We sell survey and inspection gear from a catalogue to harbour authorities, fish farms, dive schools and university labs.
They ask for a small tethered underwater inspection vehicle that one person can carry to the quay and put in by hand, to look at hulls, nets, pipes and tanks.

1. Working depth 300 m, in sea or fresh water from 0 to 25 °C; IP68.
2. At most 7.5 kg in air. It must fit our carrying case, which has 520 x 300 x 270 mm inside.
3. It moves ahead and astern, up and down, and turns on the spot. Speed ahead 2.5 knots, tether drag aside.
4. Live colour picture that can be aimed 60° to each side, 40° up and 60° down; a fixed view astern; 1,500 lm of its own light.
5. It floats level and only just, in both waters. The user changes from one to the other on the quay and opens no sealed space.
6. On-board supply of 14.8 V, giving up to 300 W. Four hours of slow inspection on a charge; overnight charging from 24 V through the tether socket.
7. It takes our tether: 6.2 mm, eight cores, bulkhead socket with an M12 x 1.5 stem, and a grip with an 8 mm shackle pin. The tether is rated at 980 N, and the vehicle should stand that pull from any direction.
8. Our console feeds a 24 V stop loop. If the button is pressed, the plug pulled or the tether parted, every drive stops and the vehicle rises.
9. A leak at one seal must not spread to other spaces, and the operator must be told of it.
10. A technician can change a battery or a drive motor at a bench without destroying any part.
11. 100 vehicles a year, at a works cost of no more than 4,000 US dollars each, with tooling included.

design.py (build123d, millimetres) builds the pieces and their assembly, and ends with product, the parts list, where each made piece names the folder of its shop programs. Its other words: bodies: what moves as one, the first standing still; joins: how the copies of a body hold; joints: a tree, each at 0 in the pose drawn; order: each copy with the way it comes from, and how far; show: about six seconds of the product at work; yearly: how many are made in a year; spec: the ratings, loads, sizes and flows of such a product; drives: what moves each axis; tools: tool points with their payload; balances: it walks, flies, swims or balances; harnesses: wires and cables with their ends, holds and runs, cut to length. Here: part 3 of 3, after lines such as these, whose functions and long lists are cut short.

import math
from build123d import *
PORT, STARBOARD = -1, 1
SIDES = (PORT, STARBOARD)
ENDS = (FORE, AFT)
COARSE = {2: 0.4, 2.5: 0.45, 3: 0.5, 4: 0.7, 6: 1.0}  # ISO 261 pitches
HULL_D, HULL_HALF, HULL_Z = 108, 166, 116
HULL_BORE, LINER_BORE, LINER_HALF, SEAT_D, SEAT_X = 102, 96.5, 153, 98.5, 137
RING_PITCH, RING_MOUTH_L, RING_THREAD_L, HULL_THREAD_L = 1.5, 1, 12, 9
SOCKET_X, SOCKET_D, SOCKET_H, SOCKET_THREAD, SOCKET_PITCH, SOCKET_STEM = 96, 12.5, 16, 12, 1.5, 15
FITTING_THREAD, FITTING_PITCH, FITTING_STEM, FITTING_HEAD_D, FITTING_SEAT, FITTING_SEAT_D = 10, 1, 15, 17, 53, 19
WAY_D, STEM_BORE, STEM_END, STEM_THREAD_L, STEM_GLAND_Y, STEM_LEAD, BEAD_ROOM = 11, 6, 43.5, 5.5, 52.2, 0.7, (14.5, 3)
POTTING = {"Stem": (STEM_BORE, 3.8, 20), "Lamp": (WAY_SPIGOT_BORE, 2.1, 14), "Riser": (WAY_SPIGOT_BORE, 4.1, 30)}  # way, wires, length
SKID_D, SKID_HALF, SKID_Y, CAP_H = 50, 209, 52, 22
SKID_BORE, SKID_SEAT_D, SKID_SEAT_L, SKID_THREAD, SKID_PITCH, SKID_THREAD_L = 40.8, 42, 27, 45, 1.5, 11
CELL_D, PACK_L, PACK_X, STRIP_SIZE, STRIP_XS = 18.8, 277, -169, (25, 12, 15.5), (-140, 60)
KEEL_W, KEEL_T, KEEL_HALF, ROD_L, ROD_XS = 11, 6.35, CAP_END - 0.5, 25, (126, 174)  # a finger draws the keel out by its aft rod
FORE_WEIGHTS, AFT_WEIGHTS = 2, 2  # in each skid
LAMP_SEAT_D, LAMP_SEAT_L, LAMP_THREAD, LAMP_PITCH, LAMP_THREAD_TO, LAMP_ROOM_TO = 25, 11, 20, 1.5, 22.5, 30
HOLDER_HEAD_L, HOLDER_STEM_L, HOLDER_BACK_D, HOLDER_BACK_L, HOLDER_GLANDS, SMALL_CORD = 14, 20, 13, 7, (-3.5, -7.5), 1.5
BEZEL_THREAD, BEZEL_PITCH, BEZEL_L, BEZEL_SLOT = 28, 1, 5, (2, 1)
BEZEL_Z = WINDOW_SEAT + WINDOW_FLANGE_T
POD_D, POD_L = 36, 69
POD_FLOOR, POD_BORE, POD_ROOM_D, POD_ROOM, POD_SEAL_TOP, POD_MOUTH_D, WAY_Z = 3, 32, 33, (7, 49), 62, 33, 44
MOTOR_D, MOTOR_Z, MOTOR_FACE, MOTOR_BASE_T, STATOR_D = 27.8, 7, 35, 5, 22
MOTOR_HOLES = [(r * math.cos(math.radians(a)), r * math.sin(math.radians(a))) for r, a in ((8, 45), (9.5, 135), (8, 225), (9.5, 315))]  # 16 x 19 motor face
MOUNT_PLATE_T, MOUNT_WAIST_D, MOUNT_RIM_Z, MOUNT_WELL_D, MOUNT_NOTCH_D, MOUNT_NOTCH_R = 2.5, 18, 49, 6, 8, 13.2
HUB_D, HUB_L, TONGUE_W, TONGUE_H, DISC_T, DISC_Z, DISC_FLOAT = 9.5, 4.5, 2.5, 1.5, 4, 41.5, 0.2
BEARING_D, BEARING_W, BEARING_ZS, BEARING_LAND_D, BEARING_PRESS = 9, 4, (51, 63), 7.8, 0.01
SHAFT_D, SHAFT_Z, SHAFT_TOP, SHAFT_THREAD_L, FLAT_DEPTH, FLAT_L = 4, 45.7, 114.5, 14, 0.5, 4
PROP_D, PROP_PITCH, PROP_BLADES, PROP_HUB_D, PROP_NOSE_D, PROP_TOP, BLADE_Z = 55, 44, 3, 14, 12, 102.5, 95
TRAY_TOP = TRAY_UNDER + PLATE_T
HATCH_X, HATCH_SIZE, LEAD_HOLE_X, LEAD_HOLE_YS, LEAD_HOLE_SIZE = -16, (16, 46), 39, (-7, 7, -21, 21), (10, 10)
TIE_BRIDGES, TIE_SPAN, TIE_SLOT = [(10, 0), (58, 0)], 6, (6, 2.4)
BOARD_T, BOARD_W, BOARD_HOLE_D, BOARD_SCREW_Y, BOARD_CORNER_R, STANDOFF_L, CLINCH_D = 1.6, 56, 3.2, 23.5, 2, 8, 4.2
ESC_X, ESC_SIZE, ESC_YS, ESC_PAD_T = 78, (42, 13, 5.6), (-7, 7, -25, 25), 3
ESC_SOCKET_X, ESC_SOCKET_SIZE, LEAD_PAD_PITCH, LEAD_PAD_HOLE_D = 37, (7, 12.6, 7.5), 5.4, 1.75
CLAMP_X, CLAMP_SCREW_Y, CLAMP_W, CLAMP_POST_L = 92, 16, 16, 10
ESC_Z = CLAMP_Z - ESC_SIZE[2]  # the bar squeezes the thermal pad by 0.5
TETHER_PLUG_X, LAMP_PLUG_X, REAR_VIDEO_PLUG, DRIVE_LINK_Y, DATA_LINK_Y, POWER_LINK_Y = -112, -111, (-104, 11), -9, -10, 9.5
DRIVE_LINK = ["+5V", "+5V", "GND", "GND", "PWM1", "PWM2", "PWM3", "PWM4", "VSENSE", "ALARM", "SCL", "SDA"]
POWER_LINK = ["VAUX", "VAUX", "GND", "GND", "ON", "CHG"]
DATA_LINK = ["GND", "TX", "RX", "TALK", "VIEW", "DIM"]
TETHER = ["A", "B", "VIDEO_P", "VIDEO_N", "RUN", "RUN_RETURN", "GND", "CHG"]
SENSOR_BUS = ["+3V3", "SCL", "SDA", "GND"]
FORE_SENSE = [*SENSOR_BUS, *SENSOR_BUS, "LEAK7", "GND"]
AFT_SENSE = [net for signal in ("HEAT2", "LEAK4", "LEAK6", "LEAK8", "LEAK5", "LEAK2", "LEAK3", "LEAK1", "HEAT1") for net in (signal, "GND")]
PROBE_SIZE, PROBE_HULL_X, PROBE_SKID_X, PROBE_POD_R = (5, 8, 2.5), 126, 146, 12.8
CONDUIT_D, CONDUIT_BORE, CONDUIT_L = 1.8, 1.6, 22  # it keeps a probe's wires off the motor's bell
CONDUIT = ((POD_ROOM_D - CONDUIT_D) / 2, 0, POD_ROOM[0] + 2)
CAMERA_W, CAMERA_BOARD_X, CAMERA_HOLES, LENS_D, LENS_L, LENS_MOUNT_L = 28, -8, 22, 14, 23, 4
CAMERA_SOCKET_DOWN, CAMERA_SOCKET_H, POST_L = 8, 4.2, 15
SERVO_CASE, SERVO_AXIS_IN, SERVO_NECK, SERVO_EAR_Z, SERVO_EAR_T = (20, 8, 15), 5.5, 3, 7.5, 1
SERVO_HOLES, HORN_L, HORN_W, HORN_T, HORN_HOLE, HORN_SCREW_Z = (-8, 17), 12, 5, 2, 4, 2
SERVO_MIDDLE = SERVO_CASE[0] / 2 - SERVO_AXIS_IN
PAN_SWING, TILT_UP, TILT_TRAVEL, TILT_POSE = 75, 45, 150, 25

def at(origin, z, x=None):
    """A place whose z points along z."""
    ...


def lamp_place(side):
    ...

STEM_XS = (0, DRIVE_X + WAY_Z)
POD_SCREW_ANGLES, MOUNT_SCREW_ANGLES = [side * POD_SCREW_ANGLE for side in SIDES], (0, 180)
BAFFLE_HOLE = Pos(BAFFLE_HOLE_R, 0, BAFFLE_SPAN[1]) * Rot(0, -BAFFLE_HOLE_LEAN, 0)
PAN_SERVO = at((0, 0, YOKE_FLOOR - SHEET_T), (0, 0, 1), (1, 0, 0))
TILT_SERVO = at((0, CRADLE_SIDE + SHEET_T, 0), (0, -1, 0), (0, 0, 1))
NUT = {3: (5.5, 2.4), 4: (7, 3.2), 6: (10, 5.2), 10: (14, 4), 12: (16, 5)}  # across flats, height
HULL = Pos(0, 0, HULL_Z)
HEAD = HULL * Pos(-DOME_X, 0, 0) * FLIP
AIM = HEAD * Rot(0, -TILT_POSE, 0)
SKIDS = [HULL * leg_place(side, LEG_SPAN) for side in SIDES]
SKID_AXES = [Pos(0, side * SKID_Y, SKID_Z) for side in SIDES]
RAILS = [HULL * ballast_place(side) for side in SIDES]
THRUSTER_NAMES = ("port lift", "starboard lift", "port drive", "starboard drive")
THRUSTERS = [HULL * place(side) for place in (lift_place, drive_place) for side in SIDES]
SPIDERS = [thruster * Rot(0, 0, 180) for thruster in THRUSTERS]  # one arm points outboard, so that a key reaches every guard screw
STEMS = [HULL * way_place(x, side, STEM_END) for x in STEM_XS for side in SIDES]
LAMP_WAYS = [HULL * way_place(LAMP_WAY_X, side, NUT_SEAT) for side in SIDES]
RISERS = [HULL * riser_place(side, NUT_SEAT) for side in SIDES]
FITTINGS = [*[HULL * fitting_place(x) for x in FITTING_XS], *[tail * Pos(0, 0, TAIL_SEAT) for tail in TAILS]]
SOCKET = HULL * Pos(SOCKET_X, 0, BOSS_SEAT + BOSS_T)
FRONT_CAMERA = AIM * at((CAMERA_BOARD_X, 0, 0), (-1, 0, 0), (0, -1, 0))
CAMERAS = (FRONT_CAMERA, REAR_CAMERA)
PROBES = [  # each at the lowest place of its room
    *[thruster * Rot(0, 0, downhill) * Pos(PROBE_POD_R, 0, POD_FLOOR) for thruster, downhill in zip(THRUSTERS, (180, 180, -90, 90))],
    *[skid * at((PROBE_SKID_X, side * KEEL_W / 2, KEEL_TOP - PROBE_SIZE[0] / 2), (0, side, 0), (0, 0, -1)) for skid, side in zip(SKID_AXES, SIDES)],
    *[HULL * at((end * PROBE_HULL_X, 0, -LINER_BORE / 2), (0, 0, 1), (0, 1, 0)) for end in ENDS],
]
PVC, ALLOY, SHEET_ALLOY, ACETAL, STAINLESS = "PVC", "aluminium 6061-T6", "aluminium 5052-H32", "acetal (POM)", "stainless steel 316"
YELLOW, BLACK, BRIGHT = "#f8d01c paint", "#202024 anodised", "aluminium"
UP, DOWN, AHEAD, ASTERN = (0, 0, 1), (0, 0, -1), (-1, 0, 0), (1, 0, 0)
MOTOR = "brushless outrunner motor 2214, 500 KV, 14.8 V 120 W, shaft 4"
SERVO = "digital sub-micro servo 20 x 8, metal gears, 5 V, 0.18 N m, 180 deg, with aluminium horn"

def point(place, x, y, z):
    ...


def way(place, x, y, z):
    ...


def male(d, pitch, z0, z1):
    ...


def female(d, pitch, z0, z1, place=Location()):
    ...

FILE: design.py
def made(name, material, finish, *threads, **more):
    return {name: {"folder": name.lower().replace(" ", "_"), "material": material, "finish": finish, **({"threads": threads} if threads else {}), **more}}


def unit(name, sold_as, material, finish, grams, *threads):
    return {name: {"bought": sold_as, "material": material, "finish": finish, "grams": grams, **({"threads": threads} if threads else {})}}


def copies(name, *numbers):
    return [f"{name}-{n}" for n in numbers]


def share(name, n, each):
    """The copies that go to the nth of several like groups."""
    return copies(name, *range(each * (n - 1) + 1, each * n + 1))


def propeller(n):
    return f"{'Left' if n % 2 else 'Right'} propeller-{(n + 1) // 2}"


TUBE_ENDS = [at((0, 0, 0), (end, 0, 0)) for end in ENDS]
FITTING_MALE = male(FITTING_THREAD, FITTING_PITCH, 0, -FITTING_STEM)
STEM_MALE = male(FITTING_THREAD, FITTING_PITCH, STEM_THREAD_L, 0)
CAP_MALE = male(SKID_THREAD, SKID_PITCH, -2 * SKID_PITCH, -SKID_THREAD_L - SKID_PITCH)
STEM_NAMES = copies("Lift stem", 1, 2) + copies("Drive stem", 1, 2)
WINGS = ("Port wing-1", "Starboard wing-1")
STAINLESS_PARTS = {
    "Handle screw": "ISO4762 M4x40", "Handle nut": "ISO10511 M4", "Weight screw": "ISO7380 M6x20", "Mount screw": "ISO10642 M2x6",
    "Trim rod": "ROD M6x25", "Trim nut": "ISO4032 M6", "Motor screw": "ISO7380 M3x6", "Set screw": "ISO4026 M3x3",
    "Bearing outer ring": "BEARING 684", "Bearing inner ring": "BEARING 684", "Shaft clip": "DIN6799 3.2", "Anode nut": "ISO10511 M3",
    "Propeller nut": "ISO10511 M3", "Spider screw": "ISO10642 M2.5x12", "Duct screw": "ISO10642 M2x6", "Guard screw": "ISO10642 M2x6", "LED screw": "ISO4762 M2x5",
    "Rib screw": "ISO7380 M3x8", "Standoff": "STANDOFF M3x8", "Board screw": "ISO7380 M3x6", "Bar screw": "ISO7380 M3x6",
    "Bulkhead screw": "ISO7380 M3x6", "Bracket screw": "ISO7380 M3x6", "Servo screw": "ISO4762 M2x4", "Horn screw": "ISO10642 M2x4",
    "Camera screw": "ISO4762 M2x5", "Clinch nut": "CLINCH M3", "Bar standoff": "STANDOFF M3x10", "Ballast screw": "ISO7380 M4x12",
}
O_RINGS = {
    "Hull": "98x2.5", "Dome": "96x2", "Skid": "38.5x2", "Pod": "29.5x1.5", "Lamp": "22.5x1.5", "Window": "23.5x1.5",
    "Window seat": "21.5x1.5", "Socket": "13x1.5", "Fitting": "11x1.5", "Stem": "8.5x1.5",
}

pieces = {
    **made("Hull", PVC, YELLOW, *[{**female(HULL_D, RING_PITCH, HULL_HALF, HULL_HALF - HULL_THREAD_L, p), "male": True} for p in TUBE_ENDS]),
    **made("Hull liner", ALLOY, BRIGHT),
    **made("Lamp spigot", PVC, "grey plastic"),
    **made("Riser spigot", PVC, "grey plastic"),
    **made("Port wing", PVC, YELLOW, female(LAMP_THREAD, LAMP_PITCH, -LAMP_SEAT_L, -LAMP_THREAD_TO, lamp_place(PORT))),
    **made("Starboard wing", PVC, YELLOW, female(LAMP_THREAD, LAMP_PITCH, -LAMP_SEAT_L, -LAMP_THREAD_TO, lamp_place(STARBOARD))),
    **made("Socket boss", PVC, YELLOW),
    **made("End flange", ALLOY, BLACK),
    **made("Dome", "acrylic", "clear"),
    **made("Clamp ring", ACETAL, "black plastic", female(HULL_D, RING_PITCH, RING_MOUTH_L, RING_THREAD_L)),
    **made("Handle saddle", PVC, YELLOW),
    **made("Handle", ALLOY, YELLOW),
    **made("Skid bracket", PVC, YELLOW),
    **made("Skid tube", PVC, YELLOW, *[female(SKID_THREAD, SKID_PITCH, SKID_HALF, SKID_HALF - SKID_THREAD_L, p) for p in TUBE_ENDS]),
    **made("Skid cap", ACETAL, "black plastic", CAP_MALE),
    **made("Tail cap", ACETAL, "black plastic", CAP_MALE),
    **made("Keel", STAINLESS, "stainless steel"),
    **made("Trim weight", STAINLESS, "stainless steel"),
    **made("Ballast rail", PVC, YELLOW),
    **made("Sea ballast", STAINLESS, "stainless steel"),
    **made("Motor pod", ALLOY, YELLOW),
    **made("Lift stem", ALLOY, BRIGHT, STEM_MALE),
    **made("Drive stem", ALLOY, BRIGHT, STEM_MALE),
    **made("Motor mount", ALLOY, BRIGHT),
    **made("Shaft cap", ALLOY, YELLOW),
    **made("Seal backing", STAINLESS, "stainless steel"),
    **made("Propeller shaft", STAINLESS, "stainless steel"),
    **made("Thrust collar", STAINLESS, "stainless steel"),
    **made("Duct spider", ALLOY, BRIGHT),
    **made("Duct", ALLOY, BRIGHT),
    **made("Duct guard", ALLOY, BRIGHT),
    **made("Lamp holder", ALLOY, YELLOW, male(LAMP_THREAD, LAMP_PITCH, -LAMP_SEAT_L - 2, -HOLDER_STEM_L),
           female(BEZEL_THREAD, BEZEL_PITCH, HOLDER_HEAD_L, BEZEL_Z + 1.5 * BEZEL_PITCH), inside=BRIGHT),
    **made("Lamp window", "acrylic", "clear"),
    **made("Lamp bezel", ALLOY, BRIGHT, male(BEZEL_THREAD, BEZEL_PITCH, BEZEL_L, 0)),
    **made("Tray", SHEET_ALLOY, BRIGHT),
    **made("Tray rib", ACETAL, "black plastic"),
    **made("Clamp bar", SHEET_ALLOY, BRIGHT),
    **made("Front bulkhead", SHEET_ALLOY, BLACK),
    **made("Rear bulkhead", SHEET_ALLOY, BLACK),
    **made("Pan bracket", SHEET_ALLOY, BLACK),
    **made("Pan yoke", SHEET_ALLOY, BLACK),
    **made("Tilt cradle", SHEET_ALLOY, BLACK),
    **made("Control board", "FR4", "green plastic"),
    **made("Power board", "FR4", "green plastic"),
    **made("Tether board", "FR4", "green plastic"),
    **made("LED board", "FR4", "white plastic"),
    **unit("Motor stator", MOTOR, "steel", "copper", 34, *[female(3, COARSE[3], MOTOR_FACE, MOTOR_FACE - MOTOR_BASE_T, Pos(x, y)) for x, y in MOTOR_HOLES]),
    **unit("Motor rotor", MOTOR, "steel", "blackened steel", 28),
    **unit("Coupling hub", "Oldham coupling hub 9.5, bore 4", "brass", "brass", 2.2, female(3, COARSE[3], HUB_D / 2, SHAFT_D / 2, at((0, 0, HUB_L / 2), ASTERN))),
    **unit("Coupling disc", "Oldham torque disc 9.5", ACETAL, "black plastic", 0.3),
    **unit("Left propeller", f"three-blade propeller {PROP_D} x {PROP_PITCH}, left hand, bore 3 with a flat, anodised", "aluminium", BRIGHT, 11),
    **unit("Right propeller", f"three-blade propeller {PROP_D} x {PROP_PITCH}, right hand, bore 3 with a flat, anodised", "aluminium", BRIGHT, 11),
    **unit("Shaft anode", "zinc anode washer 3.2 x 12 x 3", "zinc", "zinc", 2.2),
    **unit("Shaft seal", "spring-energised rotary shaft seal 4 x 12 x 3.5, filled PTFE in a stainless case, 100 bar, pv 5", "PTFE", "black plastic", 1.3),
    **unit("Servo case", SERVO, "PA6-GF30", "black plastic", 6),
    **unit("Servo horn", SERVO, "aluminium", BRIGHT, 0.6, *[female(2, COARSE[2], 0, -HORN_T, Pos(side * HORN_HOLE, 0)) for side in SIDES]),
    **unit("Camera", "low-light colour board camera 28 x 28, 800 TV lines, M12 lens, 9 V 1 W", "FR4", "black plastic", 9),
    **unit("Camera post", "hexagon standoff M2 x 15, male-female", "brass", "brass", 1.7, male(2, COARSE[2], 0, -3), female(2, COARSE[2], POST_L, POST_L - 6)),
    **unit("Speed controller", "reversible sensorless brushless speed controller 14.8 V 20 A, current limit set to 8 A, with MR30 socket", "FR4", "blue plastic", 9),
    **unit("Thermal pad", "soft thermal gap pad 32 x 13 x 3, adhesive on both sides", "silicone", "grey rubber", 3),
    **unit("Battery pack", "lithium-ion battery pack 4S2P 18650, 14.8 V 7 Ah, 15 A, with protection board, 15 A fuse and thermistor", "PVC", "blue plastic", 405),
    **unit("Pack strip", "self-adhesive foam tape 12 x 20, 25 long", "foam", "black foam", 0.6),
    **{f"{name} potting": {"bought": "two-part epoxy potting resin, poured", "material": "epoxy resin", "finish": "black plastic"} for name in POTTING},
    "Liner bond": {"bought": "two-part flexible epoxy resin, injected", "material": "epoxy resin", "finish": "grey plastic"},
    **unit("Stem grommet", "silicone cable sleeve 5 x 6, 4 long", "silicone", "grey rubber", 0.04),
    **unit("Lamp grommet", "silicone cable sleeve 4.5 x 5.5, 10 long", "silicone", "grey rubber", 0.1),
    **unit("Leak probe", "sponge-tipped leak probe, self-adhesive, with solder tabs", "foam", "blue foam", 0.2),
    **unit("Probe conduit", "thin-wall nylon tube 1.8 x 1.6, 22 long", "nylon", "white plastic", 0.02),

    **unit("Desiccant", "silica gel sachet 3 g, self-adhesive", "fabric", "white fabric", 3),
    **unit("Tether socket", "underwater bulkhead socket, 8 pins, M12 x 1.5, 60 bar, 3 A", STAINLESS, "stainless steel", 25, male(SOCKET_THREAD, SOCKET_PITCH, 0, -SOCKET_STEM)),
    **unit("Depth sensor", "bulkhead pressure sensor 30 bar, I2C, 3.3 V, M10 x 1", STAINLESS, "stainless steel", 16, FITTING_MALE),
    **unit("Thermometer", "bulkhead water temperature sensor, I2C, 3.3 V, M10 x 1", STAINLESS, "stainless steel", 15, FITTING_MALE),
    **unit("Handle pin", "slotted spring pin ISO 8752 3 x 35, stainless", "stainless spring steel 301", "stainless steel", 1.2),
    **unit("Relief valve", "bulkhead pressure relief valve M10 x 1, opens at 0.7 bar, with vacuum test port", STAINLESS, "stainless steel", 16, FITTING_MALE),
    **unit("Fitting nut", "thin bulkhead lock nut M10 x 1, 14 across flats, anodised", "aluminium", BLACK, 1.1, female(FITTING_THREAD, FITTING_PITCH, 0, NUT[FITTING_THREAD][1])),
    **unit("Socket nut", "thin bulkhead lock nut M12 x 1.5, 16 across flats, anodised", "aluminium", BLACK, 1.6, female(SOCKET_THREAD, SOCKET_PITCH, 0, NUT[SOCKET_THREAD][1])),
    "Pod screw": {"bought": "ISO10642 M2.5x6", "material": STAINLESS, "finish": YELLOW},  # touched in with the pod's paint
    **{name: {"bought": size, "material": STAINLESS, "finish": "stainless steel"} for name, size in STAINLESS_PARTS.items()},
    **{f"{name} O-ring": {"bought": f"ORING {size}", "material": "rubber FKM" if name == "Hull" else "rubber NBR"} for name, size in O_RINGS.items()},
}

bodies = {
    "hull": ["Hull-1"],
    "yoke": ["Servo horn-1", "Pan yoke-1", "Servo case-2", *share("Horn screw", 1, 2), *share("Servo screw", 2, 2)],
    "camera": ["Servo horn-2", "Tilt cradle-1", "Camera-1", *share("Horn screw", 2, 2), *share("Camera post", 1, 4), *share("Camera screw", 1, 4)],
    **{f"{name} rotor": [
        f"Propeller shaft-{n}", f"Motor rotor-{n}", f"Coupling disc-{n}", f"Thrust collar-{n}", propeller(n), f"Propeller nut-{n}", f"Shaft anode-{n}", f"Anode nut-{n}",
        *copies("Coupling hub", n, n + 4), *copies("Set screw", n, n + 4), *share("Bearing inner ring", n, 2), *share("Shaft clip", n, 2),
    ] for n, name in enumerate(THRUSTER_NAMES, 1)},
}

# The PVC-U body is solvent-cemented, on faces that are masked from the paint; stems and spigots dowel it, and carry every wire way across its joints.
# The liner, and the pods with their stems, are bedded in epoxy. Probes, foam tape, thermal pads and sachet are self-adhesive, and the packs are on acrylic tape.
# Screws and plain nuts take threadlocker, and wet heads a jointing compound that parts stainless from aluminium; caps, rings and lamps are greased.
joins = [
    *[[piece, "Hull-1", "glue"] for piece in (*WINGS, "Liner bond-1", "Socket boss-1", *share("Handle saddle", 1, 2), *share("Skid bracket", 1, 4))],
    ["Hull liner-1", "Liner bond-1", "glue"],
    *[[f"Ballast rail-{n}", f"Skid tube-{n}", "glue"] for n in (1, 2)],
    *[[f"Skid bracket-{n}", f"Skid tube-{2 - n % 2}", "glue"] for n in range(1, 5)],
    *[[f"Lamp spigot-{n}", piece, "glue"] for n in (1, 2) for piece in ("Hull-1", WINGS[n - 1])],
    *[[f"Riser spigot-{n}", piece, "glue"] for n in (1, 2) for piece in ("Hull-1", f"Skid bracket-{n + 2}", f"Skid tube-{n}")],
    *[[stem, f"Motor pod-{n}", "weld"] for n, stem in enumerate(STEM_NAMES, 1)],  # a TIG fillet of 1.5 all round, on a jig pin through the way
    *[[f"Motor pod-{n}", WINGS[1 - n % 2], "glue"] for n in range(1, 5)],
    *[[f"Stem potting-{n}", stem, "glue"] for n, stem in enumerate(STEM_NAMES, 1)],
    *[[f"{name} potting-{n}", f"{name} spigot-{n}", "glue"] for name in ("Lamp", "Riser") for n in (1, 2)],
    *[[f"Leak probe-{n}", piece, "glue"] for n, piece in enumerate([*share("Motor pod", 1, 4), *share("Keel", 1, 2), "Hull liner-1", "Hull liner-1"], 1)],
    *[[f"Probe conduit-{n}", f"Motor pod-{n}", "glue"] for n in range(1, 5)],
    # The seals' cases are 0.05 over their bore and go in with sealant, and the spider keeps them in; drawn as fitted
    *[[piece, f"Shaft cap-{n}", "press"] for n in range(1, 5) for piece in share("Bearing outer ring", n, 2) + share("Shaft seal", n, 2)],
    # The inner rings are a push fit with retaining compound, between the shaft's clips
    *[[piece, f"Propeller shaft-{n}", "press"] for n in range(1, 5) for piece in share("Bearing inner ring", n, 2)],
    *[[piece, f"Battery pack-{n}", "glue"] for n in (1, 2) for piece in (f"Keel-{n}", *share("Pack strip", n, 2))],
    *[[piece, f"Thermal pad-{n}", "glue"] for n in range(1, 5) for piece in ("Tray-1", f"Speed controller-{n}")],
    ["Desiccant-1", "Rear bulkhead-1", "glue"],
    *[[piece, f"Keel-{n}", "glue"] for n in (1, 2) for piece in share("Trim rod", n, 2)],  # with retaining compound, so that a rod stays when its nut is undone
    *[[f"Lamp grommet-{n}", f"Lamp holder-{n}", "glue"] for n in (1, 2)],  # with silicone
    *[[f"Stem grommet-{n}", f"Motor pod-{n}", "glue"] for n in range(1, 5)],  # with silicone
    *[[f"Handle pin-{n}", f"Handle saddle-{n}", "press"] for n in (1, 2)],  # sprung from 3.4 into the hole; drawn as fitted
    *[[piece, "Tray-1", "press"] for piece in share("Standoff", 1, 12) + share("Bar standoff", 1, 2) + share("Clinch nut", 1, 4)],  # clinched
    *[[piece, "Front bulkhead-1", "press"] for piece in copies("Clinch nut", 5, 6)],  # clinched
]


def put(names, source=None, travel=None):
    step = {"put": [names] if isinstance(names, str) else names}
    return {**step, "from": source, "travel": travel} if source else step


def stretch(rings):
    """O-rings are stretched over a spigot into their grooves."""
    return {"put": rings, "in_place": "opened"}  # stretched, never cut open


def pour(*names):
    """Every potted wire keeps its insulation whole: PTFE, bought etched so that the resin bonds to it.
    Solder and a glue-lined sleeve seal its strands at its outer end, so that water can't creep along them."""
    return {"put": names, "in_place": "poured"}


def group(name, *steps):
    return {"group": name, "steps": steps}


def body_steps():
    """The liner slides in dry to its stop, and the risers' spigots clock it. With PTFE plugs in the other ten holes,
    its resin is injected at the bottom until it shows at both vents; the lands keep it off the seal bores."""
    for n, stem in enumerate(STEM_NAMES, 1):
        yield group(f"pod {n}", put(f"Motor pod-{n}"), put(stem, way(STEMS[n - 1], *DOWN), 15))
    yield put("Hull-1")
    yield put("Hull liner-1", AHEAD, 330)
    for n, skid in enumerate(SKIDS, 1):
        yield put(f"Riser spigot-{n}", way(skid, *DOWN), 15)
    yield pour("Liner bond-1")
    yield put(["Socket boss-1", *share("Handle saddle", 1, 2)], UP, 30)
    for n, side in enumerate(SIDES, 1):
        outboard, below = (0, side, 0), way(SKIDS[n - 1], *DOWN)
        yield group(
            f"wing {n}", put(WINGS[n - 1]), put(f"Lamp spigot-{n}", (0, -side, 0), 20),
            put(f"@pod {n}", outboard, 45), put(f"@pod {n + 2}", outboard, 45), stretch(copies("Stem O-ring", n, n + 2)),
        )
        yield put(f"@wing {n}", outboard, 30)
        yield {"put": copies("Fitting nut", n + 5, n + 7), "path": [[0, -side * 12, 0], [185, 0, 0]]}
        yield put(copies("Skid bracket", n, n + 2), below, 40)
        yield put(f"Skid tube-{n}", below, 30)
        yield put(f"Ballast rail-{n}", way(RAILS[n - 1], *UP), 15)


def fitting_steps():
    yield put("Socket O-ring-1", UP, 10)
    yield put("Tether socket-1", UP, 25)
    yield {"put": ["Socket nut-1"], "path": [[0, 0, -10], [90, 0, 0]]}
    yield put(share("Fitting O-ring", 1, 3), DOWN, 10)
    yield put(["Depth sensor-1", "Thermometer-1", "Relief valve-1"], DOWN, 20)
    yield {"put": share("Fitting nut", 1, 3), "path": [[0, 0, 12], [-135, 0, 0]]}


def potting_steps():
    """While the hull is empty, each branch of the loom is drawn outward through its way, potted, and taped along the liner."""
    for n, place in enumerate(THRUSTERS, 1):
        for name in ("Leak probe", "Probe conduit", "Stem grommet"):
            yield {"put": [f"{name}-{n}"], "path": [[8 * v for v in way(PROBES[n - 1] if name == "Leak probe" else place, *AHEAD)], [75 * v for v in way(place, *UP)]]}
    for n, end in enumerate(ENDS, 7):
        yield {"put": [f"Leak probe-{n}"], "path": [[0, 0, 3], [end * 60, 0, 0]]}
    yield pour(*share("Stem potting", 1, 4), *share("Riser potting", 1, 2))


def tray_steps():
    """Every plug is mated outside the hull. The tray stops 65 short of its place for the sensors, lamps and tether,
    slides 60 past it for the thrusters, packs and probes, and is drawn back; each lead has the slack for this."""
    yield group(
        "tray", put("Tray-1"),
        put(share("Standoff", 1, 8), UP, 12), put(share("Standoff", 3, 4) + share("Bar standoff", 1, 2), DOWN, 12),
        put(share("Clinch nut", 1, 2), ASTERN, 5), put(share("Clinch nut", 2, 2), AHEAD, 5),
        put(["Control board-1", "Power board-1"], DOWN, 20), put(share("Board screw", 1, 8), DOWN, 12),
        put(share("Tray rib", 1, 2), DOWN, 40), put(share("Rib screw", 1, 4), UP, 12),
        put("Tether board-1", UP, 20), put(share("Board screw", 3, 4), UP, 12),
        put(share("Thermal pad", 1, 4), UP, 15), put(share("Speed controller", 1, 4), UP, 15), put("Clamp bar-1", UP, 15), put(share("Bar screw", 1, 2), UP, 12),
    )
    yield put("@tray", AHEAD, 320)


def thruster_steps(n):
    """Motor, coupling and shaft cap are put together and turned over on the bench, and go in and out as one cartridge.
    The upper bearing is pressed onto the bare shaft by its inner ring, from the motor's end and up to its clip. The lower one is pressed flush into the cap.
    A flat, bored anvil then backs the cap and both lower rings, while a stepped sleeve on the clip and the upper outer ring presses the shaft home: no ball carries the force."""
    place, spider_place = THRUSTERS[n - 1], SPIDERS[n - 1]
    out, back, inboard, across = way(place, *UP), way(place, *DOWN), way(place, 1, 0, 0), way(place, 0, 1, 0)
    lower, upper = 2 * n - 1, 2 * n

    def screws(name, angles):
        return [put(screw, way(place * Rot(0, 0, angle), 1, 0, 0), 10) for screw, angle in zip(share(name, n, 2), angles)]

    yield group(
        f"motor {n}", put([f"Motor stator-{n}", f"Motor rotor-{n}"]), put(f"Coupling hub-{n}", out, 20), put(f"Set screw-{n}", inboard, 20),
        put(f"Coupling disc-{n}", out, 20), put(f"Motor mount-{n}", out, 20), put(share("Motor screw", n, 4), out, 30),
    )
    yield group(
        f"shaft {n}", put(f"Propeller shaft-{n}"), put(f"Shaft clip-{upper}", way(place, -1, 0, 0), 10),
        put([f"Bearing outer ring-{upper}", f"Bearing inner ring-{upper}"], back, 25),
    )
    yield group(
        f"cartridge {n}", put(f"Shaft cap-{n}"),
        put([f"Bearing outer ring-{lower}", f"Bearing inner ring-{lower}"], back, 10),
        put(f"@shaft {n}", out, 40), put(f"Shaft clip-{lower}", way(place, -1, 0, 0), 25),
        *[put(f"{name}-{k}", out, 50) for k in (lower, upper) for name in ("Seal backing", "Shaft seal")],
        put(f"Coupling hub-{n + 4}", back, 10), put(f"Set screw-{n + 4}", across, 20), stretch(share("Pod O-ring", n, 2)),
        put(f"@motor {n}", back, 20), *screws("Mount screw", MOUNT_SCREW_ANGLES),
    )
    yield put(f"@cartridge {n}", out, 70)  # with three quarters of a turn, which winds the leads on the mount
    yield from screws("Pod screw", POD_SCREW_ANGLES)
    yield group(
        f"duct {n}", put(f"Duct spider-{n}"), put(f"Duct-{n}", out, 15),
        *[put(screw, way(spider_place * Rot(0, 0, 120 * k), 1, 0, 0), 10) for k, screw in enumerate(share("Duct screw", n, 3))],
    )
    yield put(f"@duct {n}", out, 50)
    yield put(share("Spider screw", n, 4), out, 55)
    yield from (put(piece, out, 45) for piece in (f"Thrust collar-{n}", propeller(n), f"Propeller nut-{n}", f"Shaft anode-{n}", f"Anode nut-{n}"))
    yield put(f"Duct guard-{n}", out, 15)
    for k, screw in enumerate(share("Guard screw", n, 3)):
        yield put(screw, way(spider_place * Rot(0, 0, 120 * k), 1, 0, 0), 10)


def lamp_steps(n):
    """The empty holder is screwed in round the loose leads; these are then soldered to the board outside its mouth."""
    yield group(f"lamp {n}", put(f"Lamp holder-{n}"), put(f"Lamp grommet-{n}", ASTERN, 20), stretch(share("Lamp O-ring", n, 2)))
    yield pour(f"Lamp potting-{n}")
    yield put(f"@lamp {n}", AHEAD, 50)
    yield put(f"LED board-{n}", AHEAD, 20)
    yield put(share("LED screw", n, 3), AHEAD, 25)
    yield group(f"window {n}", put(f"Lamp window-{n}"), stretch([f"Window O-ring-{n}", f"Window seat O-ring-{n}"]))
    yield from (put(piece, AHEAD, 15) for piece in (f"@window {n}", f"Lamp bezel-{n}"))


def skid_steps(n):
    """A pack is changed on its keel through the tail, and plugged outside the mouth while the keel stands 65 out."""
    weights = [f"Trim weight-{n + 2 * k}" for k in range(FORE_WEIGHTS + AFT_WEIGHTS)]
    yield group(
        f"nose cap {n}", put(f"Skid cap-{n}"), *[put(weight, ASTERN, 25) for weight in weights[:FORE_WEIGHTS]],
        put(f"Weight screw-{n}", ASTERN, 40), stretch(share("Skid O-ring", n, 2)),
    )
    yield put(f"@nose cap {n}", AHEAD, 50)
    yield group(
        f"pack {n}", put(f"Keel-{n}"), put(share("Trim rod", n, 2), UP, 10), *[put(weight, UP, ROD_L) for weight in weights[FORE_WEIGHTS:]],
        put(f"Trim nut-{n}", UP, 15), put(f"Leak probe-{n + 4}", (0, SIDES[n - 1], 0), 15), put(f"Battery pack-{n}", UP, 25), put(share("Pack strip", n, 2), UP, 10),
    )
    yield put(f"@pack {n}", ASTERN, 400)
    yield group(
        f"tail cap {n}", put(f"Tail cap-{n}"), put(f"Fitting O-ring-{n + 3}", ASTERN, 15), put(f"Relief valve-{n + 1}", ASTERN, 25),
        put(f"Fitting nut-{n + 3}", AHEAD, 40), stretch(share("Skid O-ring", n + 2, 2)),
    )
    yield put(f"@tail cap {n}", ASTERN, 50)


def camera_steps():
    inboard, sight = (0, STARBOARD, 0), way(AIM, *AHEAD)
    yield group(
        "camera head", put("Front bulkhead-1"), put(share("Clinch nut", 3, 2), ASTERN, 5),
        put("Pan bracket-1", AHEAD, 15), put(share("Bracket screw", 1, 2), AHEAD, 10),
        put(["Servo case-1", "Servo horn-1"], DOWN, 20), put(share("Servo screw", 1, 2), DOWN, 15),
        put("Pan yoke-1", DOWN, 15), put(share("Horn screw", 1, 2), DOWN, 10),
        put(["Servo case-2", "Servo horn-2"], inboard, 20), put(share("Servo screw", 2, 2), inboard, 15),
        put("Tilt cradle-1", inboard, 15), put(share("Horn screw", 2, 2), inboard, 10),
        put(share("Camera post", 1, 4), sight, 20), put("Camera-1", sight, 20), put(share("Camera screw", 1, 4), sight, 15),
    )
    yield put("@camera head", AHEAD, 50)
    for screw in share("Bulkhead screw", 1, 2):
        yield {"put": [screw], "path": [[-10, 0, 0], [0, 0, 20], [-50, 0, 0]]}
    yield group(
        "rear camera", put("Rear bulkhead-1"), put(share("Camera post", 2, 4), ASTERN, 10), put("Camera-2", ASTERN, 15),
        put(share("Camera screw", 2, 4), ASTERN, 10), put("Desiccant-1", ASTERN, 20),
    )
    yield put("@rear camera", ASTERN, 50)
    yield put(share("Bulkhead screw", 2, 2), ASTERN, 40)


def closing_steps():
    for n, end in enumerate(ENDS, 1):
        yield group(f"flange {n}", put(f"End flange-{n}"), stretch(share("Hull O-ring", n, 2)), put(f"Dome O-ring-{n}", (end, 0, 0), 10))
        yield from (put(piece, (end, 0, 0), 80) for piece in (f"@flange {n}", f"Dome-{n}", f"Clamp ring-{n}"))
    yield put("Handle-1", UP, 30)
    yield put(share("Handle pin", 1, 2), (0, PORT, 0), 50)
    yield put(share("Handle screw", 1, 2), (0, PORT, 0), 50)
    yield put(share("Handle nut", 1, 2), (0, STARBOARD, 0), 12)
    for n, place in enumerate(RAILS, 1):
        yield from (put(names, way(place, *UP), 15) for names in (f"Sea ballast-{n}", share("Ballast screw", n, 2)))


order = [
    *body_steps(), *fitting_steps(), *potting_steps(), *lamp_steps(1), *lamp_steps(2),
    *[step for n in range(1, 5) for step in thruster_steps(n)],
    *tray_steps(), *skid_steps(1), *skid_steps(2), *camera_steps(), *closing_steps(),
]

# ---------------------------------------------------------------- wiring

SIDE_NAMES = ("Port", "Starboard")
LABELLED = {"keyed": "numbered sleeve"}
THREADED = {"fitted_in_place": True, **LABELLED}  # the housing goes on once the wires are through the wall
SERVO_WIRES = ("AWG30 silicone", "orange red brown", (0.01, 0.3, 0.3))
VIDEO_WIRES = ("AWG30 silicone", "red black yellow", (0.11, 0.11, 0.02))
PACK_WIRES = ("AWG16 silicone", "black red", 10.2)
RISER_WIRES = ("AWG16 PTFE", *PACK_WIRES[1:])
MOTOR_WIRES = ("AWG18 PTFE", "blue yellow orange", 8)
LAMP_WIRES = ("AWG26 PTFE", "red black green brown", (0.9, 0.9, 0.001, 0.001))
SENSOR_WIRES = ("AWG28 silicone", "red green white black", 0.01)
PROBE_WIRES = ("AWG28 PTFE", "white grey", 0.001)
HEAT_WIRES = ("AWG30 silicone", "green brown", 0.001)
PACK_PLUG, SENSE_PLUG = (160, 9, 3), (166, 10, -5)  # along the skid, to one side, height


def inside(x, y, height):
    return point(HULL, x, y, height)


def header(board, number, **more):
    return {"board": f"{board} board-1", "ref": f"J{number}", **more}


def lead(piece, place, spot, out, row, pitch):
    """The wires that a bought unit comes with."""
    return {"on": piece, "by": "lead", "at": point(place, *spot), "out": way(place, *out), "row": way(place, *row), "pitch": pitch}


def probe_lead(n):
    spot, out = ((-PROBE_SIZE[0] / 2, 0, 1), AHEAD) if n <= len(THRUSTERS) + len(SKIDS) else ((0, 0, PROBE_SIZE[2]), UP)
    return {**lead(f"Leak probe-{n}", PROBES[n - 1], spot, out, (0, 1, 0), 1), "by": "solder"}


def potted(name, n, place):
    return {"by": f"{name} potting-{n}", "at": point(place, 0, 0, POTTING[name][2] / 2), "along": way(place, *UP)}


def tie(n, d):
    return {"tie": "Tray-1", "at": inside(*TIE_BRIDGES[n - 1], TRAY_TOP + d / 2 + 0.2), "along": ASTERN}


def taped(x, y, up, d):
    """A bundle d across that runs along the liner, above (1) or below (-1) the hull's axis."""
    r = (LINER_BORE - d) / 2 - 0.2
    return {"by": "tape", "on": "Hull liner-1", "at": inside(x, y, up * math.sqrt(r**2 - y**2)), "along": ASTERN}


def wires(nets, a, b, size, colours, amps=0.05, first=1):
    """Pin for pin, from a first pin at the second end."""
    currents = amps if isinstance(amps, tuple) else [amps] * len(nets)
    return [[net, f"{a}.{k + 1}", f"{b}.{k + first}", f"{size} {colour}", i] for k, (net, colour, i) in enumerate(zip(nets, colours.split(), currents))]


def probe_wires(n, a, b, pins=None):
    """pins: the nets of a plug that it shares."""
    return wires([f"LEAK{n}", "GND"], a, b, *PROBE_WIRES, first=pins.index(f"LEAK{n}") + 1 if pins else 1)


def jumper(name, after, a, b, via, nets, *kind, holds=None, **cover):
    """A harness of two ends; kind: its wires' size, colours and currents."""
    return {
        "name": name, "after": after, "ends": {"a": a, "b": b}, "holds": holds or {},
        "runs": [{"via": ["a", *via, "b"], **cover}], "wires": wires(nets, "a", "b", *kind),
    }


def thruster_branch(n):
    """Probe and motor are soldered to it outside the pod, the probe before the potting. The spare turn lies in the mount's waist, behind the baffle,
    and lets the cartridge come right out. In the hull it turns up beside the tray and is taped along the liner."""
    place, side, lift = THRUSTERS[n - 1], SIDES[1 - n % 2], n <= len(SIDES)
    motor, probe, conduit, port, wall, plug = (f"{name}{n}" for name in ("motor", "probe", "conduit", "stem", "wall", "plug"))
    socket = inside(ESC_X + ESC_SOCKET_X, ESC_YS[n - 1], ESC_Z + ESC_SOCKET_SIZE[2])
    turn = [point(place * Rot(0, 0, angle), MOUNT_NOTCH_R, 0, WAY_Z) for angle in (215, 170, 125, 80, 40)]

    def led(*spots):
        return [inside(x, side * y, z) for x, y, z in spots]

    holds = {
        conduit: {"by": f"Probe conduit-{n}", "at": point(place * Pos(CONDUIT), 0, 0, CONDUIT_L / 2), "along": way(place, *UP)},
        port: potted("Stem", n, STEMS[n - 1]), wall: taped(70 if lift else 100, side * (34 if lift else 41), 1, 3.8),
    }
    x = STEM_XS[0 if lift else 1]
    bend = led((x, 42.5, 0), (x, 38.6, 1.6), (x, 37, 5.5))
    if lift:
        holds[f"rise{n}"] = taped(20, side * 34, 1, 3.8)
        rise = [59, *bend, *led((x, 37, 18), (x + 3, 35.5, 27)), f"rise{n}"]
        loop = [f"rise{n}", 51, wall, 140, *led((100, 33, 31), (124, 27, 36), (128, 14, 40), (110, 16, 40), (104, 13, 32), (112, 8, 29))]
        onward = [35, f"wall{n + 2}"]
    else:
        holds[f"side{n}"] = taped(124, side * 42, -1, 1.9)
        rise = [51, *bend, *led((x + 1, 37.5, 11), (x + 6, 39.5, 18.5)), wall]
        loop = [wall, 100, *led((126, 38, 18), (131, 26, 14), (130, 16, 22), (122, 20, 31))]
        onward = [68, *led((131, 46, 0)), f"side{n}", 68, *led((114, 36, -30), (116, 24, -40), (122, 10, -45)), "floor"]
    return {
        "holds": holds,
        "runs": [
            [motor, 90, *turn, port], {"via": [port, *rise], "dressed": True}, [*loop, plug], [wall, *onward],
            [probe, 45 if lift else 37, point(place, 11, 0, POD_FLOOR + 1), conduit, 42 if lift else 45, point(place * BAFFLE_HOLE, 0, 0, 0), point(place, POD_D / 2, 0, WAY_Z - 1), port],
        ],
        "ends": {
            motor: {**lead(f"Motor stator-{n}", place, (0, 1 - MOUNT_NOTCH_R, MOTOR_FACE), UP, (1, 0, 0), 2.1), "by": "solder"}, probe: probe_lead(n),
            plug: {"on": f"Speed controller-{n}", "by": "MR30", "at": socket, "out": UP, "row": [0, 1, 0], "after": "@tray", **LABELLED},
        },
        "wires": wires([f"M{n}{phase}" for phase in "UVW"], motor, plug, *MOTOR_WIRES) + probe_wires(n, probe, "leak", AFT_SENSE),
    }


def in_skid(n, x, inboard, z):
    return point(SKID_AXES[n - 1], x, -SIDES[n - 1] * inboard, z)


def skid_plug(n, power, out, mates, **more):
    """One half of a pair that is tucked in behind the pack: XT30 for the power, or four poles for thermistor and probe."""
    x, y, z = PACK_PLUG if power else SENSE_PLUG
    return {
        "on": f"Skid tube-{n}", "by": "XT30" if power else "PicoBlade 4", "at": in_skid(n, x, -y if power else y, z), "out": out, "row": UP,
        "mates": mates, **more,
    }


def pack_lead(n):
    leads = lead(f"Battery pack-{n}", SKID_AXES[n - 1], (PACK_X + PACK_L, SIDES[n - 1] * 10, 3), ASTERN, (0, 1, 0), 3)
    return jumper(f"{SIDE_NAMES[n - 1]} pack lead", f"@pack {n}", leads, skid_plug(n, True, AHEAD, f"Aft loom.pack{n}"), [44], ["GND", f"PACK{n}"], *PACK_WIRES)


def pack_sense(n):
    heat = [[net, f"pack.{k}", f"plug.{k + 2}", *rest] for k, (net, _, _, *rest) in enumerate(wires([f"HEAT{n}", "GND"], "", "", *HEAT_WIRES), 1)]
    return {
        "name": f"{SIDE_NAMES[n - 1]} pack sense", "after": f"Battery pack-{n}",
        "ends": {
            "pack": lead(f"Battery pack-{n}", SKID_AXES[n - 1], (PACK_X + PACK_L, -SIDES[n - 1] * 10, 3), ASTERN, (0, 1, 0), 1),
            "probe": probe_lead(n + 4), "plug": skid_plug(n, False, AHEAD, f"Aft loom.sense{n}", after=f"@pack {n}"),
        },
        "runs": [["pack", 63, "plug"], ["probe", 34, "plug"]],
        "wires": probe_wires(n + 4, "probe", "plug") + heat,
    }


def pack_branch(n):
    """Both its plugs in the skid reach 25 past the tail."""
    pack, sense, port, fork, power = (f"{name}{n}" for name in ("pack", "sense", "riser", "fork", "power"))
    side, name, heat = SIDES[n - 1], SIDE_NAMES[n - 1], AFT_SENSE.index(f"HEAT{n}")
    slack = [inside(x, side * y, z) for x, y, z in ((102, 16, -39), (94, 23, -35), (104, 30, -30), (126, 31, -29), (133, 26, -22))]
    return {
        "ends": {
            pack: skid_plug(n, True, ASTERN, f"{name} pack lead.b", fitted_in_place=True), sense: skid_plug(n, False, ASTERN, f"{name} pack sense.plug", fitted_in_place=True),
            power: header("Power", n, after="@tray", **LABELLED),
        },
        "holds": {port: potted("Riser", n, RISERS[n - 1]), fork: {"at": inside(118, side * 19, -34), "along": AHEAD}},
        "runs": [
            [pack, 130, *[in_skid(n, *p) for p in ((186, -9, 0), (194, 0, 3), (186, 7, 8), (145, 7, 11))], port, 28, fork, 100, *slack, power],
            [sense, 140, *[in_skid(n, *p) for p in ((196, 8, -8), (196, 11, 2), (145, 13, 6))], port],
            [fork, 45, inside(110, side * 12, -38), inside(122, side * 6, -42), "floor"],
        ],
        "wires": [
            *wires(["GND", f"PACK{n}"], pack, power, *RISER_WIRES), *probe_wires(n + 4, sense, "leak", AFT_SENSE),
            *[[AFT_SENSE[heat + k], f"{sense}.{k + 3}", f"leak.{heat + k + 1}", f"{PROBE_WIRES[0]} {colour}", HEAT_WIRES[2]] for k, colour in enumerate(HEAT_WIRES[1].split())],
        ],
    }


def lamp_harness(n):
    """Its slack lets the LED board come 8 past the holder's mouth."""
    side = SIDES[n - 1]
    return jumper(
        f"{SIDE_NAMES[n - 1]} lamp", f"@wing {n}",
        {"board": f"LED board-{n}", "ref": "J1", "out": ASTERN}, header("Tether", n + 5, after="@tray", **LABELLED),
        [58, "port", 100, *[inside(x, side * y, z) for x, y, z in ((-112, 39, 8), (-92, 36, 16), (-86, 28, 24), (-102, 22, 30))]],
        [f"LED_A>LED{n}_A", f"LED_K>LED{n}_K", f"WARM>WARM{n}", "GND"], *LAMP_WIRES, holds={"port": potted("Lamp", n, LAMP_WAYS[n - 1])},
    )


def camera_socket(n):
    place = CAMERAS[n - 1] * Pos(0, CAMERA_SOCKET_DOWN, -BOARD_T - CAMERA_SOCKET_H)
    return {"on": f"Camera-{n}", "by": "JST SH 3", "at": point(place, 0, 0, 0), "out": way(place, *DOWN), "row": way(place, 1, 0, 0)}


def servo_lead(n, place, end):
    return lead(f"Servo case-{n}", HEAD * place, (SERVO_MIDDLE + end * SERVO_CASE[0] / 2, 0, -SERVO_CASE[2]), (end, 0, 0), (0, 1, 0), 0.9)


def tray_harnesses():
    """Fitted on the bench, before the tray goes into the hull."""
    yield jumper(
        "Drive link", "Power board-1", header("Power", 7), header("Control", 1), [65, inside(HATCH_X - 3, DRIVE_LINK_Y, -31)],
        DRIVE_LINK, "AWG28 silicone", "red red black black white grey violet brown orange pink yellow green", (0.4,) * 4 + (0.01,) * 8,
    )
    yield jumper(
        "Data link", "Tether board-1", header("Control", 2), header("Tether", 2), [46, inside(HATCH_X - 2, DATA_LINK_Y, -3), inside(-30, DATA_LINK_Y, 8)],
        DATA_LINK, "AWG28 silicone", "black white grey violet yellow green",
    )
    yield jumper(
        "Power link", "Tether board-1", header("Power", 8), header("Tether", 1), [56, inside(HATCH_X, POWER_LINK_Y, -3)],
        POWER_LINK, "AWG24 silicone", "red red black black violet orange", (0.7, 0.7, 0.75, 0.75, 0.01, 1.5),
    )
    for n, y in enumerate(ESC_YS, 1):
        leads = lead(f"Speed controller-{n}", HULL, (ESC_X, y, ESC_Z + ESC_SIZE[2] / 2), AHEAD, (0, 1, 0), 3)
        harness = jumper(f"Speed controller {n}", f"Speed controller-{n}", leads, header("Power", n + 2, out=UP), [49], [f"VM{n}", "GND"], "AWG16 silicone", "red black", 8)
        harness["wires"].append([f"PWM{n}", "a.3", "b.3", "AWG24 silicone white", 0.01])
        yield harness
    yield jumper(
        "Rear camera", "Clamp bar-1", header("Tether", 5), camera_socket(2),
        [130, inside(-85, 8, 24), inside(-20, 0, 12), "tie", 49, "aft tie",
         140, inside(CLAMP_X - 8, 0, 14), inside(CLAMP_X + 4, 0, 38), inside(120, 0, 42), inside(128, 0, 20)],
        ["VCAM", "GND", "VIDEO2"], *VIDEO_WIRES, holds={"tie": tie(1, 1.8), "aft tie": tie(2, 1.8)}, cover="twisted",
    )


def hull_harnesses():
    pigtail = lead("Tether socket-1", SOCKET, (0, 0, -SOCKET_STEM), DOWN, (0, 1, 0), 1.4)
    tapes = {name: taped(x, 0, 1, 5.2) for name, x in (("aft", 55), ("fore", -80))}
    slack = [inside(*spot) for spot in ((-110, 4, 44), (-128, 12, 34), (-128, 0, 24), (-126, -12, 32), (-116, -6, 36))]
    harness = jumper(
        "Tether pigtail", "Tether socket-1", pigtail, header("Tether", 3, after="@tray", **THREADED), [56, inside(82, 0, 29), "aft", 136, "fore", 115, *slack],
        TETHER, "AWG24 silicone", "white blue yellow green violet grey black orange", (0.05, 0.05, 0.02, 0.02, 0.01, 0.01, 1.5, 1.5), holds=tapes,
    )
    cores = [[net, a[2:], b[2:], kind.split()[-1], amps] for net, a, b, kind, amps in harness["wires"]]
    pairs = [{"kind": "2x0.14 twisted pair", "d": 2.4, "from": "a", "to": "b", "cores": cores[k:k + 2]} for k in (0, 2)]
    yield {**harness, "cables": pairs, "wires": harness["wires"][4:]}
    depth, warmth = (lead(name, place, (0, 0, -FITTING_STEM), DOWN, (0, 1, 0), 1) for name, place in zip(("Depth sensor-1", "Thermometer-1"), FITTINGS))
    yield {
        "name": "Fore loom", "after": "Leak probe-7", "holds": {"floor": taped(-116, 0, -1, 3.4)},
        "ends": {"depth": depth, "warmth": warmth, "probe": probe_lead(7), "plug": header("Control", 5, after="@tray", **THREADED)},
        "runs": [
            ["depth", 28, inside(-106, 0, -33), "floor"], ["warmth", 50, inside(-100, 3, -33), "floor"], ["probe", 26, "floor"],
            ["floor", 105, *[inside(*spot) for spot in ((-130, 12, -41), (-120, 24, -34), (-104, 18, -28), (-112, 3, -27))], "plug"],
        ],
        "wires": [
            *wires(SENSOR_BUS, "depth", "plug", *SENSOR_WIRES), *wires(SENSOR_BUS, "warmth", "plug", *SENSOR_WIRES, first=len(SENSOR_BUS) + 1),
            *probe_wires(7, "probe", "plug", FORE_SENSE),
        ],
    }
    loom = {
        "name": "Aft loom", "after": "Leak probe-8", "holds": {"floor": taped(112, 0, -1, 4)},
        "ends": {"probe": probe_lead(8), "leak": header("Power", 9, after="@tray", **THREADED)},
        "runs": [["probe", 20, "floor"], ["floor", 130, *[inside(x, 0, z) for x, z in ((84, -45), (76, -36), (86, -27), (122, -30), (130, -21))], "leak"]],
        "wires": probe_wires(8, "probe", "leak", AFT_SENSE),
    }
    for branch in (*map(thruster_branch, range(1, 5)), *map(pack_branch, (1, 2))):
        loom.update({key: loom[key] | more if isinstance(more, dict) else loom[key] + more for key, more in branch.items()})
    yield loom


def head_harnesses():
    """Slack for pan and tilt, and to plug the head in while it is held before the hull."""
    for name, end, socket, length, loop, nets, kind in (
        ("Pan servo", servo_lead(1, PAN_SERVO, 1), ("Control", 3), 100, [(28, -12, -36), (35, -36, -14), (30, -30, 14)], ["PAN", "VSERVO", "GND"], SERVO_WIRES),
        ("Tilt servo", servo_lead(2, TILT_SERVO, -1), ("Control", 4), 134, [(12, 28, -20), (28, 38, -6), (28, 32, 26)], ["TILT", "VSERVO", "GND"], SERVO_WIRES),
        ("Front camera", camera_socket(1), ("Tether", 4), 95, [(18, -8, 28), (26, -14, 4)], ["VCAM", "GND", "VIDEO1"], VIDEO_WIRES),
    ):
        # Each lead comes on with the head, and is plugged just before the head goes home
        yield jumper(name, "@tail cap 2", end, header(*socket, **LABELLED), [length, *[point(HEAD, *p) for p in loop]], nets, *kind)


# Rails
#   PACK1-2 14.8 V, 10.2 A each (302 W together): the protected and fused packs, by XT30 (15 A) and AWG16 (12 A) to a 12 A fuse each. The controller
#         reads each pack's shunt, and throttles the thrusters so that neither gives more than 10.2 A, also when the other has cut out
#   BATT  14.8 V, 20.4 A: the packs, each through an ideal diode, so that neither can feed the other
#   CHG   24 V, 1.5 A: from a 2 m deck lead in the tether socket, by a 2 A fuse to a 16.8 V 0.9 A charger for each pack, which watches its thermistor
#   RUN   24 V, 10 mA: a floating loop that the console feeds through its stop button, into an optocoupler behind a 12 V zener. Water in a plug
#         or at a parted tether can only short it, as the deck lead's plug does, and no pin of the socket carries the packs' voltage
#   VSW   14.8 V, 20.4 A: BATT behind Q1 to Q3, which conduct only while the optocoupler holds ON to ground; without RUN every drive is cut.
#         Braking current can't pass the ideal diodes, so from 18.3 V down to 17.7 a chopper puts two fused 1.5 ohm resistors across VSW: 24 A and 440 W,
#         more than four motors give back, for the 1 J of each rotor. The surge diode, which begins at 20 V, takes none of it
#   VM1-4 14.8 V, 8 A each at full throttle, which two can have at a time: VSW behind a 10 A fuse, power J3 to J6; AWG16 to the controller and AWG18 PTFE (11.7 A) to the motor
#   VAUX  14.8 V, 1.7 A: VSW behind a 3 A fuse, for the converters and the lamps
#   +5V   0.8 A of 3: power board, for the control board, and behind a 1.1 A polyfuse (VSERVO) for the servos
#   +9V   0.25 A of 3: tether board, behind a 0.5 A polyfuse (VCAM) for the cameras
#   +3V3  under 0.1 A: a regulator on each board
# Drives and sensors
#   thruster motors 1 to 4: speed controllers 1 to 4 (sensorless, no brake or encoder), MR30, aft loom; PWM1 to 4 by the drive link
#   pan and tilt servos (own potentiometers): control J3 and J4;  cameras: tether J4 and J5
#   lamps: drivers on the tether board, J6 and J7; by a thermistor on its LED board, a comparator holds each lamp under 63 C
#   depth and water temperature: I2C, fore loom, control J5;  attitude and humidity: on the control board
#   leak probes: pods, skids and aft by the aft loom to power J9, fore to control J5;  console: RS-485 and balanced video, each on its own pair, tether J3
harnesses = [
    *tray_harnesses(), *hull_harnesses(), *[harness(n) for harness in (pack_lead, pack_sense, lamp_harness) for n in (1, 2)], *head_harnesses(),
]

product = {
    "name": "Small underwater inspection ROV",
    "yearly": 100,
    "pieces": pieces,
    "bodies": bodies,
    "joins": joins,
    "joints": [
        {"name": "pan", "type": "hinge", "on": "hull", "moves": "yoke", "at": point(HEAD, 0, 0, 0), "axis": UP, "range": [-PAN_SWING, PAN_SWING]},
        {"name": "tilt", "type": "hinge", "on": "yoke", "moves": "camera", "at": point(HEAD, 0, 0, 0), "axis": [0, 1, 0], "range": [TILT_UP - TILT_POSE - TILT_TRAVEL, TILT_UP - TILT_POSE]},
        *[{"name": name, "type": "hinge", "on": "hull", "moves": f"{name} rotor", "at": point(place, 0, 0, BEARING_ZS[1]), "axis": way(place, *UP)}
          for name, place in zip(THRUSTER_NAMES, THRUSTERS)],
    ],
    # 500 KV gives 0.019 N m an ampere: 5 A and about 22 N of thrust without end; 8 A, 6000 rpm and about 36 N at full throttle.
    # The thrusters are cooled by the water, and run in air only for a short test; there the lamps dim themselves.
    "drives": [
        *[{"joint": name, "by": [f"Servo case-{n}", f"Servo horn-{n}"], "rated": 0.06, "peak": 0.18, "speed": 500} for n, name in enumerate(("pan", "tilt"), 1)],
        *[{"joint": name, "by": [f"Motor stator-{n}", f"Motor rotor-{n}"], "rated": 0.09, "peak": 0.15, "speed": 36000} for n, name in enumerate(THRUSTER_NAMES, 1)],
    ],
    "tools": [{"on": "Camera-1", "at": point(FRONT_CAMERA, 0, 0, LENS_L), "payload_kg": 0}],
    "balances": True,
    "harnesses": harnesses,
    "order": order,
    "show": [
        {"move": {"port lift": -1080, "starboard lift": 1080, "tilt": -75}, "seconds": 1.5, "steady": True},
        {"light": True, "seconds": 0.5},
        {"move": {"port drive": 1440, "starboard drive": -1440, "tilt": -TILT_POSE}, "seconds": 1.5, "steady": True},
        {"move": {"port drive": 720, "starboard drive": -2160, "pan": 70}, "seconds": 1},
        {"move": {"pan": -70, "tilt": -55}, "seconds": 1.2},
        {"move": {"port lift": 0, "starboard lift": 0, "pan": 0, "tilt": 15}, "seconds": 1.3},
    ],
    "spec": {"size": [450, 290, 220], "grams": 7500, "volts": 14.8, "watts": 300, "ip": 68, "run_hours": 4},
}
